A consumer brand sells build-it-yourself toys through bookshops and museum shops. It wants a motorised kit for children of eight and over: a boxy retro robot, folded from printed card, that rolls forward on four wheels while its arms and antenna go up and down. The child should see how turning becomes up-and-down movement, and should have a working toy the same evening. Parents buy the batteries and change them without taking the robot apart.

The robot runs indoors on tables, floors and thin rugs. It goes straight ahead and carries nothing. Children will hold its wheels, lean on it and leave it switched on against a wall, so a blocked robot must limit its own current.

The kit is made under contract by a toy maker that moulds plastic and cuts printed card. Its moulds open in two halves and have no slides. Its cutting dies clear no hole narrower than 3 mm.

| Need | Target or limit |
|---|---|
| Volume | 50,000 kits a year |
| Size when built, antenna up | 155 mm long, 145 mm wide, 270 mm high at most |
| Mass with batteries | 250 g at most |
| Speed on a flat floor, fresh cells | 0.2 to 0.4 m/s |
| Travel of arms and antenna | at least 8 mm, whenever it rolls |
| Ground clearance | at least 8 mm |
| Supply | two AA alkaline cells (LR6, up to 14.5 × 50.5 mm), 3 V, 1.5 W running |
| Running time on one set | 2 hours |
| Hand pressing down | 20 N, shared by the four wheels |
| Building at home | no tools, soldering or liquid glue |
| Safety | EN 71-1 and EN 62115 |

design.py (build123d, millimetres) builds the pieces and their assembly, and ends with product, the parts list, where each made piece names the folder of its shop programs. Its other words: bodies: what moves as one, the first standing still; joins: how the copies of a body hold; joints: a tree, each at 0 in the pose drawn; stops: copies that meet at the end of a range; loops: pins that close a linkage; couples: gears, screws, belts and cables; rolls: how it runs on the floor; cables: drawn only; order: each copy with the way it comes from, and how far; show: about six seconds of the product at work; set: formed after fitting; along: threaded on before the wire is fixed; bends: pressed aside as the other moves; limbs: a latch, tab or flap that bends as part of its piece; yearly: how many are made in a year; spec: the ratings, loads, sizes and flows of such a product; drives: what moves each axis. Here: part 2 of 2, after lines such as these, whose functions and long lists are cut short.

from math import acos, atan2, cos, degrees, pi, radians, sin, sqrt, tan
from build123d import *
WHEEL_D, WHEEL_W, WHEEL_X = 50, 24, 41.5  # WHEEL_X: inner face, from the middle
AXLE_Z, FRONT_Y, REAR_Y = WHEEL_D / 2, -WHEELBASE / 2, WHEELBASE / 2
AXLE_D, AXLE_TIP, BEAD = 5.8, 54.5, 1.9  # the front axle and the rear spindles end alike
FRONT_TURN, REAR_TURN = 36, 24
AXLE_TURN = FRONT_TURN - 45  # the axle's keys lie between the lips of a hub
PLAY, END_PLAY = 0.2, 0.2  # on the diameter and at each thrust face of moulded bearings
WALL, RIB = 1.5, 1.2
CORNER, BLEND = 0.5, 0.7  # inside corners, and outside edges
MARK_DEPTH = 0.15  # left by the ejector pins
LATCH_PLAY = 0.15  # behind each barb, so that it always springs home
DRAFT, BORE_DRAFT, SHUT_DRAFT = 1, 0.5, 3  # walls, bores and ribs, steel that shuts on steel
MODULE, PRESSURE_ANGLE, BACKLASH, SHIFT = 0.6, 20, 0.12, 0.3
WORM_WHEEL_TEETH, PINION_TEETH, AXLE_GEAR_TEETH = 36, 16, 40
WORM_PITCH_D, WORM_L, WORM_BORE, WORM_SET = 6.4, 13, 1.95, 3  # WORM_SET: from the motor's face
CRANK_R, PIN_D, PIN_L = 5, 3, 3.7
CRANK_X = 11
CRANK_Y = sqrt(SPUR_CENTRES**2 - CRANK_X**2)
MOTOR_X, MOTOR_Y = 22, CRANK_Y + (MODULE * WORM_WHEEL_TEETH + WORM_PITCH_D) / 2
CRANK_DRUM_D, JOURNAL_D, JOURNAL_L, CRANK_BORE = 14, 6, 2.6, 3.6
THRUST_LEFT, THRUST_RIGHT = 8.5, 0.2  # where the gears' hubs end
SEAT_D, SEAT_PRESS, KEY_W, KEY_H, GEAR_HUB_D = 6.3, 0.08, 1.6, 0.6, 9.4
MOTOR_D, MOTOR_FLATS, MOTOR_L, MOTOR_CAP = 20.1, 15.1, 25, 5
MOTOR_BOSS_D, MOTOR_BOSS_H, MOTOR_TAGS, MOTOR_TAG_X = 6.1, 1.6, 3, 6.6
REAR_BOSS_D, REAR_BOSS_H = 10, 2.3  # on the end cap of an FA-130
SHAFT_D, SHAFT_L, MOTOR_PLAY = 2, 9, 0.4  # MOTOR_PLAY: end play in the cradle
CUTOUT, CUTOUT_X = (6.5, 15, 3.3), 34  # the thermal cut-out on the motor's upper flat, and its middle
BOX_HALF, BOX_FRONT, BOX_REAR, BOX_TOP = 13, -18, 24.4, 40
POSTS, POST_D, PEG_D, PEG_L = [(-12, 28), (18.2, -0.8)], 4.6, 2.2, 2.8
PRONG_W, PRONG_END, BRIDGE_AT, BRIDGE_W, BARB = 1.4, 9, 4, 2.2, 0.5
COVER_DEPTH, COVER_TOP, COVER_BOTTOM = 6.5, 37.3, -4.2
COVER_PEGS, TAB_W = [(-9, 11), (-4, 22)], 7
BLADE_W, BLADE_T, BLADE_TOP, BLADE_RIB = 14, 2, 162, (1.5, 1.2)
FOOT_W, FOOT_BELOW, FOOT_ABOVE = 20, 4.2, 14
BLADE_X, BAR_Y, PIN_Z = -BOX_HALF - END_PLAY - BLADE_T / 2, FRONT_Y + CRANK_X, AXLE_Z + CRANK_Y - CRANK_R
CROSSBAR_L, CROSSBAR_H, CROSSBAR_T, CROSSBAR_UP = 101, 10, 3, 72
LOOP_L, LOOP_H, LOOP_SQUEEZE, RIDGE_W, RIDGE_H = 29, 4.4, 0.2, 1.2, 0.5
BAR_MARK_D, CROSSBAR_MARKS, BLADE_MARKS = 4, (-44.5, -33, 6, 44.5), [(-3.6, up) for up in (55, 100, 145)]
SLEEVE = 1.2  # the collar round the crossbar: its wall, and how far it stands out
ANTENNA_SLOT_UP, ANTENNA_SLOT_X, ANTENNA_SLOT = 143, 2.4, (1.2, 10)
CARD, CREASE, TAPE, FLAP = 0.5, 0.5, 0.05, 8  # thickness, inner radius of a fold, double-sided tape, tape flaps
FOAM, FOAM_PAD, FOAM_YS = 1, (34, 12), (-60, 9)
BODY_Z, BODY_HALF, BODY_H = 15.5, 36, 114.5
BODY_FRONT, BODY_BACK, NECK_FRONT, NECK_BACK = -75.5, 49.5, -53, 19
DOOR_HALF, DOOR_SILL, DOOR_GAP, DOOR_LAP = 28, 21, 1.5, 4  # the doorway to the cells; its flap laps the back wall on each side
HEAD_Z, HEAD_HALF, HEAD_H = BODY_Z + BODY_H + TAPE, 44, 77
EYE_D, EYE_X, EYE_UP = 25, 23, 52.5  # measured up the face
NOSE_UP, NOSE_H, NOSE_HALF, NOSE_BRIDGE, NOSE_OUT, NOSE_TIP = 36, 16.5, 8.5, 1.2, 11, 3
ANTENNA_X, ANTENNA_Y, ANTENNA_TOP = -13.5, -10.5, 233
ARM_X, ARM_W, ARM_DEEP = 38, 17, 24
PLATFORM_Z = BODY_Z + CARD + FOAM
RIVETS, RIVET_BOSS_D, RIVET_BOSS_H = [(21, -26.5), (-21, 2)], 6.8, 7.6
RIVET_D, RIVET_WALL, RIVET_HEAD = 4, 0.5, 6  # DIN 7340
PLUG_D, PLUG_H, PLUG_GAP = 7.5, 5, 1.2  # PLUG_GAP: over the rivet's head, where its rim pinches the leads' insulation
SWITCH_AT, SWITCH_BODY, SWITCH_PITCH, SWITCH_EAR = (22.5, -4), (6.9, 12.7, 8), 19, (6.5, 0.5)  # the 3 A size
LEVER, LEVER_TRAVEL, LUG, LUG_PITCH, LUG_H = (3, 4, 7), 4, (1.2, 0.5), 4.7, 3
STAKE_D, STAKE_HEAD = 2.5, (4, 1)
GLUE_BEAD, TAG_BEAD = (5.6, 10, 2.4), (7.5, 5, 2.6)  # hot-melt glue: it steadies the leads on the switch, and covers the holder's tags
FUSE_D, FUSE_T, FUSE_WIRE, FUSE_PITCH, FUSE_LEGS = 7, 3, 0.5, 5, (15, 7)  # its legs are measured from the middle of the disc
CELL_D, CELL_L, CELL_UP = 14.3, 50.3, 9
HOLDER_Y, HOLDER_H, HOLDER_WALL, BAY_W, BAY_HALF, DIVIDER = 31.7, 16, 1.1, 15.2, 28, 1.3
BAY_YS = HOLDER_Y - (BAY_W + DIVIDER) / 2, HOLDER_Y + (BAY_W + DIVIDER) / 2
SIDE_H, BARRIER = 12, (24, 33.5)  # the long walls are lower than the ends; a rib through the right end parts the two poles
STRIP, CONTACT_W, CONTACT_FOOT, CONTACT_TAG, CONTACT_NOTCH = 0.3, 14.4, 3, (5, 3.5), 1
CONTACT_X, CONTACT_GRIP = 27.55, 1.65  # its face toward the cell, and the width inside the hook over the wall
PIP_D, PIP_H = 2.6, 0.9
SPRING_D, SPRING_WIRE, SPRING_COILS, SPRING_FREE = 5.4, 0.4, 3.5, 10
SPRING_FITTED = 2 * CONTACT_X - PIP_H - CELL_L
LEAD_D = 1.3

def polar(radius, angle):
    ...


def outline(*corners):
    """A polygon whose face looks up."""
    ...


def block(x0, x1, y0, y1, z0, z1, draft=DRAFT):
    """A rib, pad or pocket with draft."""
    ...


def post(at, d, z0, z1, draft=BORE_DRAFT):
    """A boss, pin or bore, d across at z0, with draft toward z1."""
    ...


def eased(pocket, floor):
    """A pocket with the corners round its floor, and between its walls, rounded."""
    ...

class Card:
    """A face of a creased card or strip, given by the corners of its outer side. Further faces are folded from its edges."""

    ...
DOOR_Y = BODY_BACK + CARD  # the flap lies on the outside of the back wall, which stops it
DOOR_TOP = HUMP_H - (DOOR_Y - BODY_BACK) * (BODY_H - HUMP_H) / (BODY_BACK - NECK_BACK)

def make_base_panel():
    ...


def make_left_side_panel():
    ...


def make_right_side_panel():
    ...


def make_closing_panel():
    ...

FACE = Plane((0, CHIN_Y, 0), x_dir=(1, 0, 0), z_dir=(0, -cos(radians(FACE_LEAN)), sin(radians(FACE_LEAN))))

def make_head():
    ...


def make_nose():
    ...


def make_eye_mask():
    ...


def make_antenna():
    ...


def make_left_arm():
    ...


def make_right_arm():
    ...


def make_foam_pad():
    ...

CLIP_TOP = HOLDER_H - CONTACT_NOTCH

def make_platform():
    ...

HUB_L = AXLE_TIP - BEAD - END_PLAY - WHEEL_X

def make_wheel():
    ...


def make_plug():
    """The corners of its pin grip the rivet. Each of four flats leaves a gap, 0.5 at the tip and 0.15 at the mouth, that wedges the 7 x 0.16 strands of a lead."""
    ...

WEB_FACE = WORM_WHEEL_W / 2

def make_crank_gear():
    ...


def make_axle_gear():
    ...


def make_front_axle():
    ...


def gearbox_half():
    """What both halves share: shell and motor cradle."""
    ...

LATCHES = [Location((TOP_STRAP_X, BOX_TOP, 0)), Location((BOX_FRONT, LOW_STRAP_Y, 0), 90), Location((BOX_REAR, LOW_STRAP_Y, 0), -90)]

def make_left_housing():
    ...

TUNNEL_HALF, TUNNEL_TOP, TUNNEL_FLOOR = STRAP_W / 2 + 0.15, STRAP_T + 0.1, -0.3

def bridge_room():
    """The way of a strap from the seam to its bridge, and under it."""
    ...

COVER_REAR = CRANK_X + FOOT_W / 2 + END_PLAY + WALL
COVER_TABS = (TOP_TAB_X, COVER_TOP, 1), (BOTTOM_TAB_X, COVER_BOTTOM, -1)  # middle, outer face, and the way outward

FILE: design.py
def make_right_housing():
    """Drawn from the seam to +z like the left half, then mirrored."""
    floor = BOX_HALF - WALL
    with BuildPart() as housing:
        add(gearbox_half())
        with Locations(LATCHES):
            add(block(-TUNNEL_HALF - RIB, TUNNEL_HALF + RIB, -WALL / 2, TUNNEL_TOP + RIB, BRIDGE_AT, BRIDGE_AT + BRIDGE_W))  # bridges
            add(bridge_room(), mode=Mode.SUBTRACT)
        add(post((0, 0), GEAR_HUB_D - 0.4, floor, END_PLAY - THRUST_RIGHT))  # bearings
        add(post((CRANK_X, CRANK_Y), CRANK_DRUM_D + 3, floor, WEB_FACE + END_PLAY))
        add(post((0, 0), AXLE_D + PLAY + 0.22, 0, BOX_HALF), mode=Mode.SUBTRACT)
        add(post((CRANK_X, CRANK_Y), CRANK_DRUM_D + PLAY + 0.2, WEB_FACE, BOX_HALF), mode=Mode.SUBTRACT)
        for at in POSTS:
            add(post(at, POST_D + 0.2, floor, 0))
            add(post(at, PEG_D + 0.05, 0, floor - 1), mode=Mode.SUBTRACT)
        with BuildSketch(Plane.XY.offset(BOX_HALF)):  # for the cover's pegs and tabs
            with Locations(COVER_PEGS):
                Circle((PEG_D + 0.05) / 2)
            with Locations([(x, y - way * (WALL / 2 + BARB / 2)) for x, y, way in COVER_TABS]):
                Rectangle(TAB_W + 0.3, WALL + BARB + 0.1)
        extrude(amount=-WALL, mode=Mode.SUBTRACT)
        mirror(about=Plane.XY, mode=Mode.REPLACE)
    return housing.part


def cover_body(wall):
    return block(BOX_FRONT + 0.25 + wall, COVER_REAR - wall, COVER_BOTTOM + wall, COVER_TOP - wall, 0, wall - COVER_DEPTH)


def cover_openings():
    """The slits that free the two tabs, the upright's way out, and the axle's hole."""
    slits = [block(x + side * TAB_W / 2, x + side * (TAB_W / 2 + 1.5), y + way, y - way * (WALL + 1), 0, WALL - COVER_DEPTH, SHUT_DRAFT) for x, y, way in COVER_TABS for side in (1, -1)]
    half = BLADE_W / 2 + END_PLAY
    return [*slits, block(CRANK_X - half, CRANK_X + half, COVER_TOP - WALL - 1, COVER_TOP + 1, 0, -BLADE_T - 2 * END_PLAY), post((0, 0), AXLE_D + 0.6, 0, -COVER_DEPTH)]


def make_crank_cover():
    """Its rim is at z = 0."""
    floor, guide = WALL - COVER_DEPTH, FOOT_W / 2 + END_PLAY
    with BuildPart() as cover:
        add(cover_body(0))
        fillet([edge for edge in cover.edges() if edge.center().Z < -0.1], BLEND)
        add(eased(cover_body(WALL), floor), mode=Mode.SUBTRACT)
        for x, y, way in COVER_TABS:  # each tab catches inside the gearbox
            with BuildSketch(Plane.YZ.offset(x)):
                barb = [(0, 0), (0, WALL + LATCH_PLAY), (BARB, WALL + LATCH_PLAY), (BARB - 0.05, WALL + 0.6), (-0.5, WALL + 2.2), (0.1 - WALL, WALL + 2.2), (-WALL, 0)]
                Polygon(*[(y + way * out, z) for out, z in barb], align=None)
            extrude(amount=TAB_W / 2 - 0.1, both=True)
        add(block(CRANK_X - guide - RIB, CRANK_X - guide + 0.05, 5, COVER_TOP - 4, floor, 0, BORE_DRAFT))  # guides the bar's foot
        for side in (1, -1):  # rails that keep the foot against the gearbox, clear of the crank pin
            x = CRANK_X + side * (CRANK_R + PIN_D / 2 + 0.5 + RIB / 2)
            add(block(x - RIB / 2, x + RIB / 2, COVER_BOTTOM + WALL / 2, COVER_TOP - WALL / 2, floor, -BLADE_T - 2 * END_PLAY))
        add(cover_openings(), mode=Mode.SUBTRACT)
        for at in COVER_PEGS:
            add(post(at, POST_D - 1, floor, 0))
            add(post(at, PEG_D - 0.1, 0, WALL + 0.5, 0))
            chamfer(cover.edges().filter_by(GeomType.CIRCLE).sort_by_distance((*at, WALL + 0.5))[0], 0.3)
    return cover.part


CROSSBAR_THICK = CROSSBAR_T + 2 * RIDGE_H  # over its ridges
SLEEVE_HALF = BLADE_T / 2 + SLEEVE


def make_upright():
    """The crank pin is at the origin."""
    with BuildPart() as bar:
        with BuildSketch():
            with Locations((0, BLADE_TOP / 2)):
                SlotOverall(BLADE_TOP, BLADE_W, rotation=90)
        extrude(amount=BLADE_T / 2, both=True)
        fillet(bar.edges().filter_by(Plane.XY), CORNER)
        with BuildSketch():
            with Locations((0, (FOOT_ABOVE - FOOT_BELOW) / 2)):
                RectangleRounded(FOOT_W, FOOT_ABOVE + FOOT_BELOW, 1.5)
        extrude(amount=BLADE_T / 2, both=True)
        with BuildSketch(Plane.XY.offset(BLADE_T / 2)):
            with Locations(BLADE_MARKS):
                Circle(BAR_MARK_D / 2)
        extrude(amount=-MARK_DEPTH, mode=Mode.SUBTRACT)
        with BuildSketch():
            with Locations((0, CROSSBAR_UP)):
                RectangleRounded(CROSSBAR_THICK + 2 * SLEEVE, CROSSBAR_H + 2 * SLEEVE, SLEEVE)
        extrude(amount=SLEEVE_HALF, both=True)
        add(block(-BLADE_RIB[0] / 2, BLADE_RIB[0] / 2, CROSSBAR_UP, BLADE_TOP - 2, BLADE_T / 2, BLADE_T / 2 + BLADE_RIB[1], 5))
        with BuildSketch():
            SlotCenterToCenter(2 * CRANK_R + 0.6, PIN_D + PLAY)  # the yoke
            with Locations((0, CROSSBAR_UP)):
                Rectangle(CROSSBAR_THICK + LATCH_PLAY, CROSSBAR_H + LATCH_PLAY)
            with Locations((ANTENNA_SLOT_X, ANTENNA_SLOT_UP)):
                Rectangle(*ANTENNA_SLOT)
        extrude(amount=SLEEVE_HALF, both=True, mode=Mode.SUBTRACT)
    return bar.part


def make_crossbar():
    """Its +z face looks forward."""
    with BuildPart() as bar:
        with BuildSketch():
            SlotOverall(CROSSBAR_L, CROSSBAR_H)
        extrude(amount=CROSSBAR_T / 2, both=True)
        fillet(bar.edges().filter_by(Plane.XY), BLEND)
        with BuildSketch():
            stop, catch, edge = BLADE_X + SLEEVE_HALF, BLADE_X - SLEEVE_HALF - LATCH_PLAY, CROSSBAR_H / 2
            land = edge + (LATCH_PLAY + LOOP_SQUEEZE) / 2
            grip = [(catch - 4, edge), (catch - 0.4, land + 0.4), (catch, land + 0.4), (catch, land), (stop, land), (stop, edge + 1), (stop + 1.2, edge + 1), (stop + 2, edge),
                    (stop + 2, edge - 1), (catch - 4, edge - 1)]
            for way in (1, -1):  # on each springy edge of the loop a land presses in the upright's collar, between a barb and a stop
                add(outline(*[(x, way * y) for x, y in grip]))
        extrude(amount=CROSSBAR_T / 2, both=True)
        with BuildSketch():
            with Locations((BLADE_X, 0)):
                SlotOverall(LOOP_L + 2 * RIB, LOOP_H + 2 * RIB)
        extrude(amount=CROSSBAR_THICK / 2, both=True)
        with GridLocations(2 * ARM_X - RIDGE_W, 0, 2, 1):  # each arm stops at a ridge
            Box(RIDGE_W, CROSSBAR_H, CROSSBAR_THICK)
        with BuildSketch(Plane.XY.offset(CROSSBAR_T / 2)):
            with Locations([(x, 0) for x in CROSSBAR_MARKS]):
                Circle(BAR_MARK_D / 2)
        extrude(amount=-MARK_DEPTH, mode=Mode.SUBTRACT)
        with BuildSketch():
            with Locations((BLADE_X, 0)):
                SlotOverall(LOOP_L, LOOP_H)
        extrude(amount=CROSSBAR_T, both=True, mode=Mode.SUBTRACT)
    return bar.part


# ---------------------------------------------------------------- contacts


BRIDGE_BAYS = [y - HOLDER_Y for y in BAY_YS]


def contact_plate(bays, neck=()):
    """A plate at x = 0 that faces the cells of its bays toward -x, and slides freely down behind the holder's ribs."""
    y0, y1 = bays[0] - CONTACT_W / 2, bays[-1] + CONTACT_W / 2
    corners = [(0, *p) for p in [(y0, CONTACT_FOOT), (y1, CONTACT_FOOT), (y1, SIDE_H), *neck, (y0, SIDE_H)]]
    return Card(corners, (-1, 0, 0), {corners[k]: CORNER for k in (0, 1, 2, -1)}, STRIP)


def end_contact_strip():
    """Its neck hooks over the end wall as a solder tag, which ends above the spindle."""
    top, tag, wall = CLIP_TOP + STRIP, CONTACT_TAG[0] / 2, CONTACT_GRIP + 2 * STRIP
    plate = contact_plate([0], [(tag, SIDE_H), (tag, top), (-tag, top), (-tag, SIDE_H)])
    over = plate.fold((0, tag, top), (0, -tag, top), (wall, -tag, top), (wall, tag, top), radius=STRIP)
    ends = (wall, tag, top - CONTACT_TAG[1]), (wall, -tag, top - CONTACT_TAG[1])
    over.fold((wall, -tag, top), (wall, tag, top), *ends, radius=STRIP, rounds=dict.fromkeys(ends, 1))
    return plate


def contact(plate, bays):
    with BuildPart() as strip:
        add(plate.solid())
        for x, mode in (0, Mode.ADD), (STRIP, Mode.SUBTRACT):  # a pip meets the cell's cap, or seats a spring
            with Locations([Location((x, y, CELL_UP), (0, -90, 0)) for y in bays]):
                Cone(PIP_D / 2 + PIP_H, PIP_D / 2, PIP_H, align=(Align.CENTER, Align.CENTER, Align.MIN), mode=mode)
    return strip.part


def make_end_contact():
    return contact(end_contact_strip(), [0])


def make_bridge_contact():
    return contact(contact_plate(BRIDGE_BAYS), BRIDGE_BAYS)


def make_cell_spring():
    with BuildPart() as spring:
        with BuildSketch():
            Circle(SPRING_D / 2)
            Circle(SPRING_D / 2 - SPRING_WIRE, mode=Mode.SUBTRACT)
        extrude(amount=SPRING_FITTED)
    return spring.part


# ---------------------------------------------------------------- bought parts

UP, DOWN = (Align.CENTER, Align.CENTER, Align.MIN), (Align.CENTER, Align.CENTER, Align.MAX)


def make_motor():
    with BuildPart() as motor:
        for less, top, length in (0, 0, MOTOR_L - MOTOR_CAP), (1, MOTOR_CAP - MOTOR_L, MOTOR_CAP):  # can and end cap
            with BuildSketch(Plane.XY.offset(top)):
                Circle((MOTOR_D - less) / 2)
                Rectangle(MOTOR_D, MOTOR_FLATS - less, mode=Mode.INTERSECT)
            extrude(amount=-length)
        fillet(motor.faces().sort_by(Axis.Z)[-1].edges(), 0.9)
        Cylinder(MOTOR_BOSS_D / 2, MOTOR_BOSS_H, align=UP)
        Cylinder(SHAFT_D / 2 + 0.02, 2 * MOTOR_BOSS_H + 2, mode=Mode.SUBTRACT)
        with Locations((0, 0, -MOTOR_L)):
            Cylinder(REAR_BOSS_D / 2, REAR_BOSS_H, align=DOWN)
            with GridLocations(2 * MOTOR_TAG_X, 0, 2, 1):
                Box(0.4, 2, MOTOR_TAGS, align=DOWN)
    return motor.part


def make_motor_shaft():
    with BuildPart() as shaft:
        with Locations((0, 0, SHAFT_L)):
            Cylinder(SHAFT_D / 2, SHAFT_L + MOTOR_BOSS_H + 0.9, align=DOWN)
        chamfer(shaft.edges().group_by(Axis.Z)[-1], 0.2)
    return shaft.part


def make_thermal_cutout():
    """Its underside lies on the motor, and both leads leave its rear end."""
    with BuildPart() as cutout:
        Box(*CUTOUT, align=UP)
        fillet(cutout.edges().filter_by(Axis.Y), 0.8)
    return cutout.part


def make_worm():
    """One right-hand start; at z = 0 its thread points to -y."""
    lead, pitch, slope = pi * MODULE, WORM_PITCH_D / 2, tan(radians(PRESSURE_ANGLE))
    tip, root = pitch + MODULE, pitch - 1.25 * MODULE
    half = lambda r: 360 / lead * (lead / 4 - BACKLASH / 2 - (r - pitch) * slope)
    radii = [root + (tip - root) * k / 8 for k in range(9)]
    start = MOTOR_X - WORM_SET - CRANK_X
    mid = -90 - 360 * start / lead
    with BuildSketch(Plane.XY.offset(-start)) as section:
        with BuildLine():
            for way in (1, -1):
                Spline(*(polar(r, mid + way * half(r)) for r in radii))
            for r, through in (tip, mid), (root, mid + 180):
                ThreePointArc(polar(r, mid - half(r)), polar(r, through), polar(r, mid + half(r)))
        make_face()
        Circle(WORM_BORE / 2, mode=Mode.SUBTRACT)
    with BuildPart() as worm:
        add(Solid.extrude_linear_with_rotation(section.sketch.face(), (0, 0, -start), (0, 0, WORM_L), 360 * WORM_L / lead))
    return worm.part


def make_cell():
    with BuildPart() as cell:
        Cylinder(CELL_D / 2, CELL_L - 1.2, align=UP)
        fillet(cell.edges().filter_by(GeomType.CIRCLE), 0.45)
        Cylinder(2.55, CELL_L, align=UP)
    return cell.part


def make_rivet():
    with BuildPart() as rivet:
        Cylinder(RIVET_D / 2, RIVET_BOSS_H, align=DOWN)
        with Locations((0, 0, 0), (0, 0, -RIVET_BOSS_H - RIVET_WALL)):  # the head, and the tail rolled over under the floor
            Cylinder(RIVET_HEAD / 2, RIVET_WALL, align=UP)
        Cylinder(RIVET_D / 2 - RIVET_WALL, 3 * RIVET_BOSS_H, mode=Mode.SUBTRACT)
        fillet(rivet.edges().filter_by(GeomType.CIRCLE).group_by(SortBy.RADIUS)[0], 1.3 * RIVET_WALL)
    return rivet.part


def make_switch_frame():
    """Its ears lie on z = 0, and the lever points down."""
    with BuildPart() as frame:
        with BuildSketch():
            RectangleRounded(SWITCH_EAR[0], SWITCH_PITCH + SWITCH_EAR[0] - 1, 1.5)
            with GridLocations(0, SWITCH_PITCH, 1, 2):
                Circle(STAKE_D / 2 + 0.08, mode=Mode.SUBTRACT)
        extrude(amount=SWITCH_EAR[1])
        Box(*SWITCH_BODY[:2], SWITCH_BODY[2] - 1, align=UP)
        Box(LEVER[0] + 0.2, LEVER[1] + LEVER_TRAVEL + 0.2, 2, align=UP, mode=Mode.SUBTRACT)
    return frame.part


def make_switch_plate():
    with BuildPart() as plate:
        with Locations((0, 0, SWITCH_BODY[2])):
            Box(*SWITCH_BODY[:2], 1, align=DOWN)
            with GridLocations(0, LUG_PITCH, 1, 3):
                Box(*LUG, LUG_H, align=UP)
    return plate.part


def make_glue_bead():
    with BuildPart() as bead:
        with BuildSketch(Plane.XY.offset(SWITCH_BODY[2])):
            with Locations((0, LUG_PITCH / 2)):
                SlotOverall(GLUE_BEAD[1], GLUE_BEAD[0], rotation=90)
        extrude(amount=GLUE_BEAD[2])
        fillet(bead.faces().sort_by(Axis.Z)[-1].edges(), 2)
        add(make_switch_plate(), mode=Mode.SUBTRACT)
    return bead.part


TAG_X, TAG_UP = CONTACT_GRIP + 2 * STRIP, CLIP_TOP + STRIP - CONTACT_TAG[1] / 2  # the middle of a solder tag's face, on its contact


def make_tag_bead():
    """It covers an end contact's tag, and the lead that rises from it."""
    with BuildPart() as bead:
        with BuildSketch(Plane.YZ.offset(TAG_X - STRIP)):
            with Locations((0, TAG_UP + 0.1)):
                RectangleRounded(*TAG_BEAD[:2], 1.8)
        extrude(amount=TAG_BEAD[2])
        fillet(bead.faces().sort_by(Axis.X)[-1].edges(), 1.4)
        add(make_end_contact(), mode=Mode.SUBTRACT)
        with Locations((TAG_X + LEAD_D / 2 - 0.05, 0, TAG_UP - 1)):
            Cylinder(LEAD_D / 2 + 0.05, TAG_BEAD[1], align=UP, mode=Mode.SUBTRACT)
    return bead.part


def make_fuse():
    """The long leg is soldered to the switch and holds the disc in free air; the short one takes the lead from the cells."""
    with BuildPart() as fuse:
        Cylinder(FUSE_D / 2, FUSE_T)
        fillet(fuse.edges().filter_by(GeomType.CIRCLE), 1)
        for side, length in zip((-1, 1), FUSE_LEGS):
            with Locations((0, side * FUSE_PITCH / 2, 0)):
                Cylinder(FUSE_WIRE / 2, length, rotation=(0, 90, 0), align=UP)
    return fuse.part


def make_switch_lever():
    """It stands at off. Slid to the rear, it bridges the middle and rear lugs."""
    with BuildPart() as lever:
        with Locations((0, -LEVER_TRAVEL / 2, 1.95)):
            Box(*LEVER[:2], LEVER[2] + 1.95, align=DOWN)
        chamfer(lever.edges().group_by(Axis.Z)[0], 0.3)
    return lever.part


# ---------------------------------------------------------------- the robot

GEARBOX = Location((0, FRONT_Y, AXLE_Z), (90, 90, 0))
PLATFORM, BODY, HEAD = Location((0, 0, PLATFORM_Z)), Location((0, 0, BODY_Z)), Location((0, 0, HEAD_Z))
MOTOR_Z, CRANK_Z, CROSSBAR_Z, CELL_Z = AXLE_Z + MOTOR_Y, AXLE_Z + CRANK_Y, PIN_Z + CROSSBAR_UP, PLATFORM_Z + CELL_UP
MOTOR = Location((0, FRONT_Y + MOTOR_X, MOTOR_Z), (90, 0, 0))
CUTOUT_Y, CUTOUT_Z = FRONT_Y + CUTOUT_X, MOTOR_Z + MOTOR_FLATS / 2
SWITCH = Location((*SWITCH_AT, PLATFORM_Z + WALL))
RIVET_Z, LUG_Z = PLATFORM_Z + RIVET_BOSS_H, PLATFORM_Z + WALL + SWITCH_BODY[2] + LUG_H
FUSE_X, FUSE_Y, FUSE_Z = SWITCH_AT[0] + LUG[0] / 2 - FUSE_LEGS[0], SWITCH_AT[1] + LUG_PITCH + (LUG[1] + FUSE_WIRE + FUSE_PITCH) / 2, LUG_Z - FUSE_WIRE / 2

if __name__ == "__main__":
    wheel, eye_mask, foam_pad, plug, rivet = make_wheel(), make_eye_mask(), make_foam_pad(), make_plug(), make_rivet()
    cell, spring, end_contact, tag_bead = make_cell(), make_cell_spring(), make_end_contact(), make_tag_bead()
    wheel_at = lambda side, y, turn: Location((side * WHEEL_X, y, AXLE_Z), (turn, 0, 0)) * Location((0, 0, 0), (90, side * 90, 0))
    assembly = Compound(children=[
        PLATFORM * make_platform(),  # Platform-1
        GEARBOX * make_right_housing(),  # Right housing-1
        GEARBOX * make_left_housing(),  # Left housing-1
        GEARBOX * Location((0, 0, -BOX_HALF)) * make_crank_cover(),  # Crank cover-1
        MOTOR * make_motor(),  # Motor-1
        MOTOR * make_motor_shaft(),  # Motor shaft-1
        Location((0, CUTOUT_Y, CUTOUT_Z)) * make_thermal_cutout(),  # Thermal cutout-1
        MOTOR * Location((0, 0, MOTOR_X - CRANK_X)) * make_worm(),  # Worm-1
        GEARBOX * Location((CRANK_X, CRANK_Y, 0)) * make_crank_gear(),  # Crank gear-1
        Location((0, FRONT_Y, AXLE_Z), (AXLE_TURN, 0, 0)) * make_front_axle(),  # Front axle-1
        GEARBOX * Location((0, 0, 0), AXLE_TURN) * make_axle_gear(),  # Axle gear-1
        *[wheel_at(side, y, turn) * wheel for y, turn in ((FRONT_Y, FRONT_TURN), (REAR_Y, REAR_TURN)) for side in (1, -1)],  # Wheel
        Location((BLADE_X, BAR_Y, PIN_Z), (90, 90, 0)) * make_upright(),  # Upright-1
        Location((0, BAR_Y, CROSSBAR_Z), (90, 0, 0)) * make_crossbar(),  # Crossbar-1
        *[Location((-CONTACT_X, y, PLATFORM_Z), 180) * end_contact for y in BAY_YS],  # End contact
        Location((CONTACT_X, HOLDER_Y, PLATFORM_Z)) * make_bridge_contact(),  # Bridge contact-1
        *[Location((side * CONTACT_X, y, CELL_Z), (0, -side * 90, 0)) * spring for side, y in zip((1, -1), BAY_YS)],  # Cell spring
        *[Location((side * (CONTACT_X - SPRING_FITTED), y, CELL_Z), (0, -side * 90, 0)) * cell for side, y in zip((1, -1), BAY_YS)],  # Cell
        *[Location((*at, RIVET_Z)) * rivet for at in RIVETS],  # Terminal rivet
        *[Location((*at, RIVET_Z + RIVET_WALL + PLUG_GAP)) * plug for at in RIVETS],  # Terminal plug
        SWITCH * make_switch_frame(),  # Switch frame-1
        SWITCH * make_switch_plate(),  # Switch terminal plate-1
        SWITCH * make_switch_lever(),  # Switch lever-1
        SWITCH * make_glue_bead(),  # Glue bead-1
        *[Location((-CONTACT_X, y, PLATFORM_Z), 180) * tag_bead for y in BAY_YS],  # Tag bead
        Location((FUSE_X, FUSE_Y, FUSE_Z)) * make_fuse(),  # Resettable fuse-1
        *[Location((0, y, BODY_Z + CARD)) * foam_pad for y in FOAM_YS],  # Foam pad
        BODY * make_base_panel(),  # Base panel-1
        BODY * make_left_side_panel(),  # Left side panel-1
        BODY * make_right_side_panel(),  # Right side panel-1
        BODY * make_closing_panel(),  # Closing panel-1
        HEAD * make_head(),  # Head-1
        HEAD * FACE.location * Location((0, NOSE_UP, 0)) * make_nose(),  # Nose-1
        *[HEAD * FACE.location * Location((x, EYE_UP, 0)) * eye_mask for x in (-EYE_X, EYE_X)],  # Eye mask
        Location((BLADE_X - BLADE_T / 2, BAR_Y + ANTENNA_SLOT_X, PIN_Z + ANTENNA_SLOT_UP)) * make_antenna(),  # Antenna-1
        Location((ARM_X, BAR_Y, CROSSBAR_Z)) * make_left_arm(),  # Left arm-1
        Location((-ARM_X, BAR_Y, CROSSBAR_Z)) * make_right_arm(),  # Right arm-1
    ])

SILVER, CARD_GREY, RED, BLUE = "#b4bcbf plastic", "#8a9ca8 paint", "#e6204f paint", "#1668ac paint"
MOTOR_NAME = "small brushed DC motor 130, 3 V, 12000 rpm"
SWITCH_NAME = "slide switch SPDT, 12.7 x 6.9, 4 mm travel, panel mount with ears at 19 mm centres, 3 A 30 V"
HOT_MELT = {"bought": "hot-melt glue, from a 7 mm stick", "material": "EVA", "finish": "#e4d9a8 plastic", "grams": 0.08}
WORM_RATIO, SPUR_RATIO = WORM_WHEEL_TEETH, AXLE_GEAR_TEETH / PINION_TEETH
GEAR_EFFICIENCY, MOTOR_TORQUE, MOTOR_STALL, MOTOR_RPM = 0.4 * 0.9, 0.0007, 0.0035, 9000  # N m; speed under load


def made(name, material, finish, **more):
    return {name: {"folder": name.lower().replace(" ", "_"), "material": material, "finish": finish, **more}}


def lead(colour, *points):
    return {"d": LEAD_D, "finish": colour + " plastic", "through": [["chassis", list(at), list(way)] for at, way in points]}


POLE_X, POLE_Z, RIVET_MOUTH = -CONTACT_X - TAG_X - LEAD_D / 2, PLATFORM_Z + TAG_UP, RIVET_Z + RIVET_WALL + PLUG_GAP / 2
TAG_Y = FRONT_Y + MOTOR_X + MOTOR_L + MOTOR_TAGS
CUTOUT_POLE, CUTOUT_END, CUTOUT_MID = CUTOUT[0] / 4, CUTOUT_Y + CUTOUT[1] / 2, CUTOUT_Z + CUTOUT[2] / 2
(RED_X, RED_Y), (BLACK_X, BLACK_Y), (SWITCH_X, SWITCH_Y) = *RIVETS, SWITCH_AT
LEFT, RIGHT, ABOVE, BELOW = [1, 0, 0], [-1, 0, 0], [0, 0, 1], [0, 0, -1]
OUT_OF_FACE = list(FACE.z_dir)

product = {
    "name": "Motorised box robot, a wheeled card toy kit",
    "yearly": 50000,
    "pieces": {
        **made("Platform", "ABS", SILVER, set=True),
        **made("Right housing", "ABS", SILVER),
        **made("Left housing", "ABS", SILVER),
        **made("Crank cover", "ABS", SILVER),
        **made("Crank gear", "acetal (POM)", "white plastic"),
        **made("Front axle", "ABS", SILVER),
        **made("Axle gear", "PA6", "white plastic"),
        **made("Wheel", "PP", "#8b8d96 plastic"),
        **made("Upright", "ABS", SILVER),
        **made("Crossbar", "ABS", SILVER),
        **made("Terminal plug", "ABS", SILVER),
        **made("End contact", "steel DC01", "nickel"),
        **made("Bridge contact", "steel DC01", "nickel"),
        **made("Cell spring", "spring steel", "nickel"),
        **made("Foam pad", "foam", "white plastic"),
        **made("Base panel", "card", CARD_GREY),
        **made("Left side panel", "card", CARD_GREY),
        **made("Right side panel", "card", CARD_GREY),
        **made("Closing panel", "card", CARD_GREY, flexible=True),  # only its flap and tongue flex in use
        **made("Head", "card", CARD_GREY),
        **made("Nose", "card", RED),
        **made("Eye mask", "card", "#2f8fcb paint"),
        **made("Antenna", "card", BLUE),
        **made("Left arm", "card", RED),
        **made("Right arm", "card", RED),
        "Motor": {"bought": MOTOR_NAME, "material": "steel", "finish": "zinc steel", "grams": 16.6},
        "Motor shaft": {"bought": MOTOR_NAME, "material": "steel", "finish": "steel", "grams": 0.27},
        "Thermal cutout": {"bought": "bimetal thermal cut-out, self-resetting, opens at 70 °C, 15 x 6.5 x 3.3, insulated case, two leads at one end", "material": "PA6", "finish": "black plastic", "grams": 0.6},
        "Worm": {"bought": "worm, module 0.6, one start, right hand, 7.6 x 13, for a 2 mm shaft", "material": "PA6", "finish": "white plastic", "grams": 0.4},
        "Cell": {"bought": "CELL AA", "grams": 23},
        "Terminal rivet": {"bought": "tubular rivet 4 x 0.5 x 10, DIN 7340, brass", "material": "brass", "finish": "nickel", "grams": 0.5, "set": True},
        "Switch frame": {"bought": SWITCH_NAME, "material": "steel", "finish": "blackened steel", "grams": 1.4},
        "Switch terminal plate": {"bought": SWITCH_NAME, "material": "phenolic laminate", "finish": "#a5561c plastic", "grams": 0.3},
        "Switch lever": {"bought": SWITCH_NAME, "material": "pom", "finish": "black plastic", "grams": 0.2},
        "Glue bead": HOT_MELT,
        "Tag bead": HOT_MELT,
        "Resettable fuse": {"bought": "PTC resettable fuse, radial, 6 V, 0.65 A hold, 1.3 A trip", "material": "tinned copper", "finish": "#d9a520 plastic", "grams": 0.25},
    },
    "bodies": {
        "chassis": ["Platform-1"],
        "front axle": ["Front axle-1", "Axle gear-1", "Wheel-1", "Wheel-2"],
        "left rear wheel": ["Wheel-3"],
        "right rear wheel": ["Wheel-4"],
        "crank": ["Crank gear-1"],
        "rotor": ["Motor shaft-1", "Worm-1"],
        "lifting bar": ["Upright-1", "Crossbar-1", "Left arm-1", "Right arm-1", "Antenna-1"],
        "switch lever": ["Switch lever-1"],
    },
    "joins": [
        ["Left housing-1", "Right housing-1", "snap"], ["Crank cover-1", "Right housing-1", "snap"], ["Left housing-1", "Platform-1", "snap"],
        ["Thermal cutout-1", "Motor-1", "glue"],
        ["Worm-1", "Motor shaft-1", "press"], ["Axle gear-1", "Front axle-1", "press"],  # the gear is also keyed, and shut in between collar and housing
        *[[f"Wheel-{k}", "Front axle-1" if k < 3 else "Platform-1", "snap"] for k in (1, 2, 3, 4)],  # the rear ones are only captive, and spin freely
        ["Crossbar-1", "Upright-1", "snap"], ["Left arm-1", "Crossbar-1", "glue"], ["Right arm-1", "Crossbar-1", "glue"], ["Antenna-1", "Upright-1", "glue"],
        ["Platform-1", "Switch frame-1", "stake"], ["Glue bead-1", "Switch terminal plate-1", "glue"], ["Resettable fuse-1", "Switch terminal plate-1", "solder"],
        *[[f"Terminal rivet-{k}", other, how] for k in (1, 2) for other, how in (("Platform-1", "stake"), (f"Terminal plug-{k}", "press"))],
        *[["Platform-1", name, "stake"] for name in ("End contact-1", "End contact-2", "Bridge contact-1")],
        *[[f"Tag bead-{k}", f"End contact-{k}", "glue"] for k in (1, 2)],
        ["Cell spring-1", "Bridge contact-1", "solder"], ["Cell spring-2", "End contact-2", "solder"],
        ["Cell-1", "Platform-1", "snap"], ["Cell-2", "Platform-1", "snap"],
        *[[f"Foam pad-{k}", other, "glue"] for k in (1, 2) for other in ("Platform-1", "Base panel-1")],
        *[[f"{side} side panel-1", other, "glue"] for side in ("Left", "Right") for other in ("Base panel-1", "Closing panel-1")],
        ["Closing panel-1", "Base panel-1", "glue"], ["Head-1", "Closing panel-1", "glue"],
        *[[name, "Head-1", "snap"] for name in ("Nose-1", "Eye mask-1", "Eye mask-2")],
    ],
    "joints": [
        {"name": "front axle", "type": "hinge", "on": "chassis", "moves": "front axle", "at": [0, FRONT_Y, AXLE_Z], "axis": LEFT},
        {"name": "crank", "type": "hinge", "on": "chassis", "moves": "crank", "at": [0, BAR_Y, CRANK_Z], "axis": LEFT},
        {"name": "rotor", "type": "hinge", "on": "chassis", "moves": "rotor", "at": [0, FRONT_Y + MOTOR_X, MOTOR_Z], "axis": [0, 1, 0]},
        {"name": "lift", "type": "slide", "on": "chassis", "moves": "lifting bar", "at": [BLADE_X, BAR_Y, PIN_Z], "axis": ABOVE, "range": [0, 2 * CRANK_R]},
        {"name": "left rear wheel", "type": "hinge", "on": "chassis", "moves": "left rear wheel", "at": [WHEEL_X + HUB_L / 2, REAR_Y, AXLE_Z], "axis": LEFT},
        {"name": "right rear wheel", "type": "hinge", "on": "chassis", "moves": "right rear wheel", "at": [-WHEEL_X - HUB_L / 2, REAR_Y, AXLE_Z], "axis": LEFT},
        {"name": "switch", "type": "slide", "on": "chassis", "moves": "switch lever", "at": [*SWITCH_AT, PLATFORM_Z], "axis": [0, 1, 0], "range": [0, LEVER_TRAVEL]},
    ],
    "loops": [{"between": ["lifting bar", "crank"], "type": "slot", "at": [BLADE_X, BAR_Y, PIN_Z], "axis": LEFT, "along": [0, 1, 0]}],
    "couples": [
        {"follows": "crank", "drive": "front axle", "ratio": -SPUR_RATIO, "between": ["Crank gear-1", "Axle gear-1"]},
        {"follows": "rotor", "drive": "crank", "ratio": WORM_RATIO, "between": ["Worm-1", "Crank gear-1"]},
    ],
    "drives": [{"joint": "front axle", "by": ["Motor-1", "Motor shaft-1"], "rated": round(MOTOR_TORQUE * WORM_RATIO * SPUR_RATIO * GEAR_EFFICIENCY, 3),
                "peak": round(MOTOR_STALL * WORM_RATIO * SPUR_RATIO * GEAR_EFFICIENCY, 3), "speed": 6 * MOTOR_RPM / WORM_RATIO / SPUR_RATIO}],
    "rolls": {"along": [0, -1, 0], "wheels": [["front axle", "Wheel-1", "Wheel-2"], ["left rear wheel", "Wheel-3"], ["right rear wheel", "Wheel-4"]], "driven_by": "front axle"},
    "limbs": [{"name": "battery flap", "of": "Closing panel-1", "box": [[-BODY_HALF, BODY_BACK - FLAP - 1, DOOR_SILL - 3], [BODY_HALF, DOOR_Y + 1, DOOR_TOP - 1]],
               "at": [0, DOOR_Y - CARD / 2, BODY_Z + DOOR_TOP - 1], "axis": LEFT, "range": [0, 110]}],
    "stops": [{"joint": "battery flap", "at": 0, "between": ["battery flap", "Base panel-1"]}],
    "bends": [["Closing panel-1", "Base panel-1"]],  # the sill lifts the flap's tongue as it opens

    # Supply: one rail, 3 V from two alkaline AA cells in series, on 26 AWG leads. There is no board: the 3 A switch is the only stop.
    # The motor takes up to 0.5 A running, which the fuse holds. Stalled it would take 2.1 A at 3 V, and takes 1.5 A through cells, fuse and leads, which trips the fuse.
    # Worn cells may not trip it; then the thermal cut-out opens as the motor heats up.
    # Cell plus > red lead > fuse > switch > red lead > left rivet > red lead > thermal cut-out > red lead > motor > black lead > right rivet > black lead > cell minus.
    "cables": [
        lead("red", ((POLE_X, BAY_YS[0], POLE_Z), ABOVE), ((POLE_X, BAY_YS[0], POLE_Z + 3), ABOVE), ((POLE_X, 17.5, 39), (0, -1, 0)), ((-22, 10, 34), (1, -0.3, -0.4)), ((4, 11, 30), (1, 0, 0)),
             ((FUSE_X + FUSE_LEGS[1] - 0.5, FUSE_Y + FUSE_PITCH / 2 + 0.5, FUSE_Z), (1, -0.6, 0))),
        lead("red", ((SWITCH_X, SWITCH_Y, LUG_Z), (0.5, 0, 1)), ((30, -10, 37), (0, -1, 0)), ((RED_X + 2.5, RED_Y + 8, RIVET_MOUTH + 2), (-0.5, -1, -0.6)), ((RED_X + 0.7, RED_Y + 2, RIVET_MOUTH), (-0.3, -1, 0))),
        lead("red", ((MOTOR_TAG_X, TAG_Y, MOTOR_Z), (0, 1, 0)), ((MOTOR_TAG_X, TAG_Y + 3, MOTOR_Z), (0, 1, 0)), ((5, 20.5, 58), (-0.2, 0, 1)), ((0, 14, 65), (-0.3, -1, 0)),
             ((-CUTOUT_POLE, CUTOUT_END, CUTOUT_MID), (0, -1, -0.3))),
        lead("red", ((CUTOUT_POLE, CUTOUT_END, CUTOUT_MID), (0, 1, 0.3)), ((8, 9.5, 63.5), (1, 0, 0)), ((16.5, 6, 56), (0, -0.5, -1)), ((17, -12, 32), (0, -1, -0.7)), ((RED_X - 1, RED_Y + 2, RIVET_MOUTH), (0.5, -1, 0))),
        lead("black", ((-MOTOR_TAG_X, TAG_Y, MOTOR_Z), (0, 1, 0)), ((8, 24, MOTOR_Z - 2), (1, 0, -0.2)), ((20, 14, 43), (0, -1, -0.8)), ((8, 3, 37), (-1, -0.2, -0.3)), ((BLACK_X + 2, BLACK_Y, RIVET_MOUTH), (-1, 0, 0))),
        lead("black", ((POLE_X, BAY_YS[1], POLE_Z), ABOVE), ((POLE_X, BAY_YS[1], POLE_Z + 3), ABOVE), ((-33, 27, 50), (0, -1, 0)), ((-27, 10, 30), (0.4, -1, -1)), ((BLACK_X - 1, BLACK_Y + 2, RIVET_MOUTH), (0.5, -1, 0))),
    ],
    "order": [
        {"put": ["Platform-1"]},
        {"group": "switch", "steps": [{"put": ["Switch frame-1", "Switch terminal plate-1", "Switch lever-1"]}]},
        {"put": ["@switch"], "from": ABOVE, "travel": 25},
        {"put": ["Terminal rivet-1", "Terminal rivet-2"], "from": ABOVE, "travel": 20},
        {"put": ["End contact-1"], "from": ABOVE, "travel": 20},
        {"group": "minus contact", "steps": [{"put": ["End contact-2"]}, {"put": ["Cell spring-2"], "from": LEFT, "travel": 10}]},
        {"put": ["@minus contact"], "from": ABOVE, "travel": 20},
        {"group": "bridge", "steps": [{"put": ["Bridge contact-1"]}, {"put": ["Cell spring-1"], "from": RIGHT, "travel": 10}]},
        {"put": ["@bridge"], "from": ABOVE, "travel": 20},
        {"put": ["Tag bead-1", "Tag bead-2"], "path": [[-3, 0, 0], [0, 0, 20]]},
        {"put": ["Glue bead-1"], "from": ABOVE, "travel": 10},
        {"put": ["Resettable fuse-1"], "from": ABOVE, "travel": 15},
        {"group": "motor", "steps": [{"put": ["Motor-1", "Motor shaft-1"]}, {"put": ["Thermal cutout-1"], "from": ABOVE, "travel": 15}, {"put": ["Worm-1"], "from": [0, -1, 0], "travel": 15}]},
        {"group": "axle", "steps": [{"put": ["Front axle-1"]}, {"put": ["Axle gear-1"], "from": LEFT, "travel": 65}]},
        {"group": "bar", "steps": [{"put": ["Upright-1"]}, {"put": ["Crossbar-1"], "from": LEFT, "travel": 45}]},
        {"group": "gearbox", "steps": [
            {"put": ["Right housing-1"]},
            {"put": ["Crank gear-1"], "from": LEFT, "travel": 25},
            {"put": ["@axle"], "from": LEFT, "travel": 75},
            {"put": ["@motor"], "from": LEFT, "travel": 70},
            {"put": ["Left housing-1"], "from": LEFT, "travel": 70},
            {"put": ["@bar"], "from": RIGHT, "travel": 110},
            {"put": ["Crank cover-1"], "from": RIGHT, "travel": 50}]},
        {"put": ["@gearbox"], "from": ABOVE, "travel": 35},
        {"put": ["Terminal plug-1", "Terminal plug-2"], "from": ABOVE, "travel": 15},
        {"put": ["Foam pad-1", "Foam pad-2"], "from": BELOW, "travel": 15},
        {"put": ["Base panel-1"], "from": BELOW, "travel": 80},
        {"put": ["Left side panel-1"], "from": LEFT, "travel": 35},
        {"put": ["Right side panel-1"], "from": RIGHT, "travel": 35},
        {"put": ["Closing panel-1"], "from": ABOVE, "travel": 190},
        {"put": ["Antenna-1"], "from": RIGHT, "travel": 20},
        {"group": "head", "steps": [{"put": ["Head-1"]}, {"put": ["Nose-1", "Eye mask-1", "Eye mask-2"], "from": OUT_OF_FACE, "travel": 15}]},
        {"put": ["@head"], "from": ABOVE, "travel": 110},
        {"put": ["Left arm-1"], "from": LEFT, "travel": 25},
        {"put": ["Right arm-1"], "from": RIGHT, "travel": 25},
        {"put": ["Wheel-1", "Wheel-3"], "from": LEFT, "travel": 25},
        {"put": ["Wheel-2", "Wheel-4"], "from": RIGHT, "travel": 25},
        {"put": ["Cell-1", "Cell-2"], "path": [[0, 0, DOOR_SILL], [0, 45, 0]]},  # through the opened flap
    ],
    "show": [{"move": {"battery flap": 90}, "seconds": 0.6}, {"move": {"battery flap": 0}, "seconds": 0.6}, {"move": {"switch": LEVER_TRAVEL}, "seconds": 0.3},
             {"move": {"front axle": 720}, "seconds": 4.2, "steady": True}, {"move": {"switch": 0}, "seconds": 0.3}],
    "spec": {"size": [2 * (WHEEL_X + WHEEL_W), None, ANTENNA_TOP], "volts": 3, "watts": 1.5, "run_hours": 2,
             "grams": 175},
}
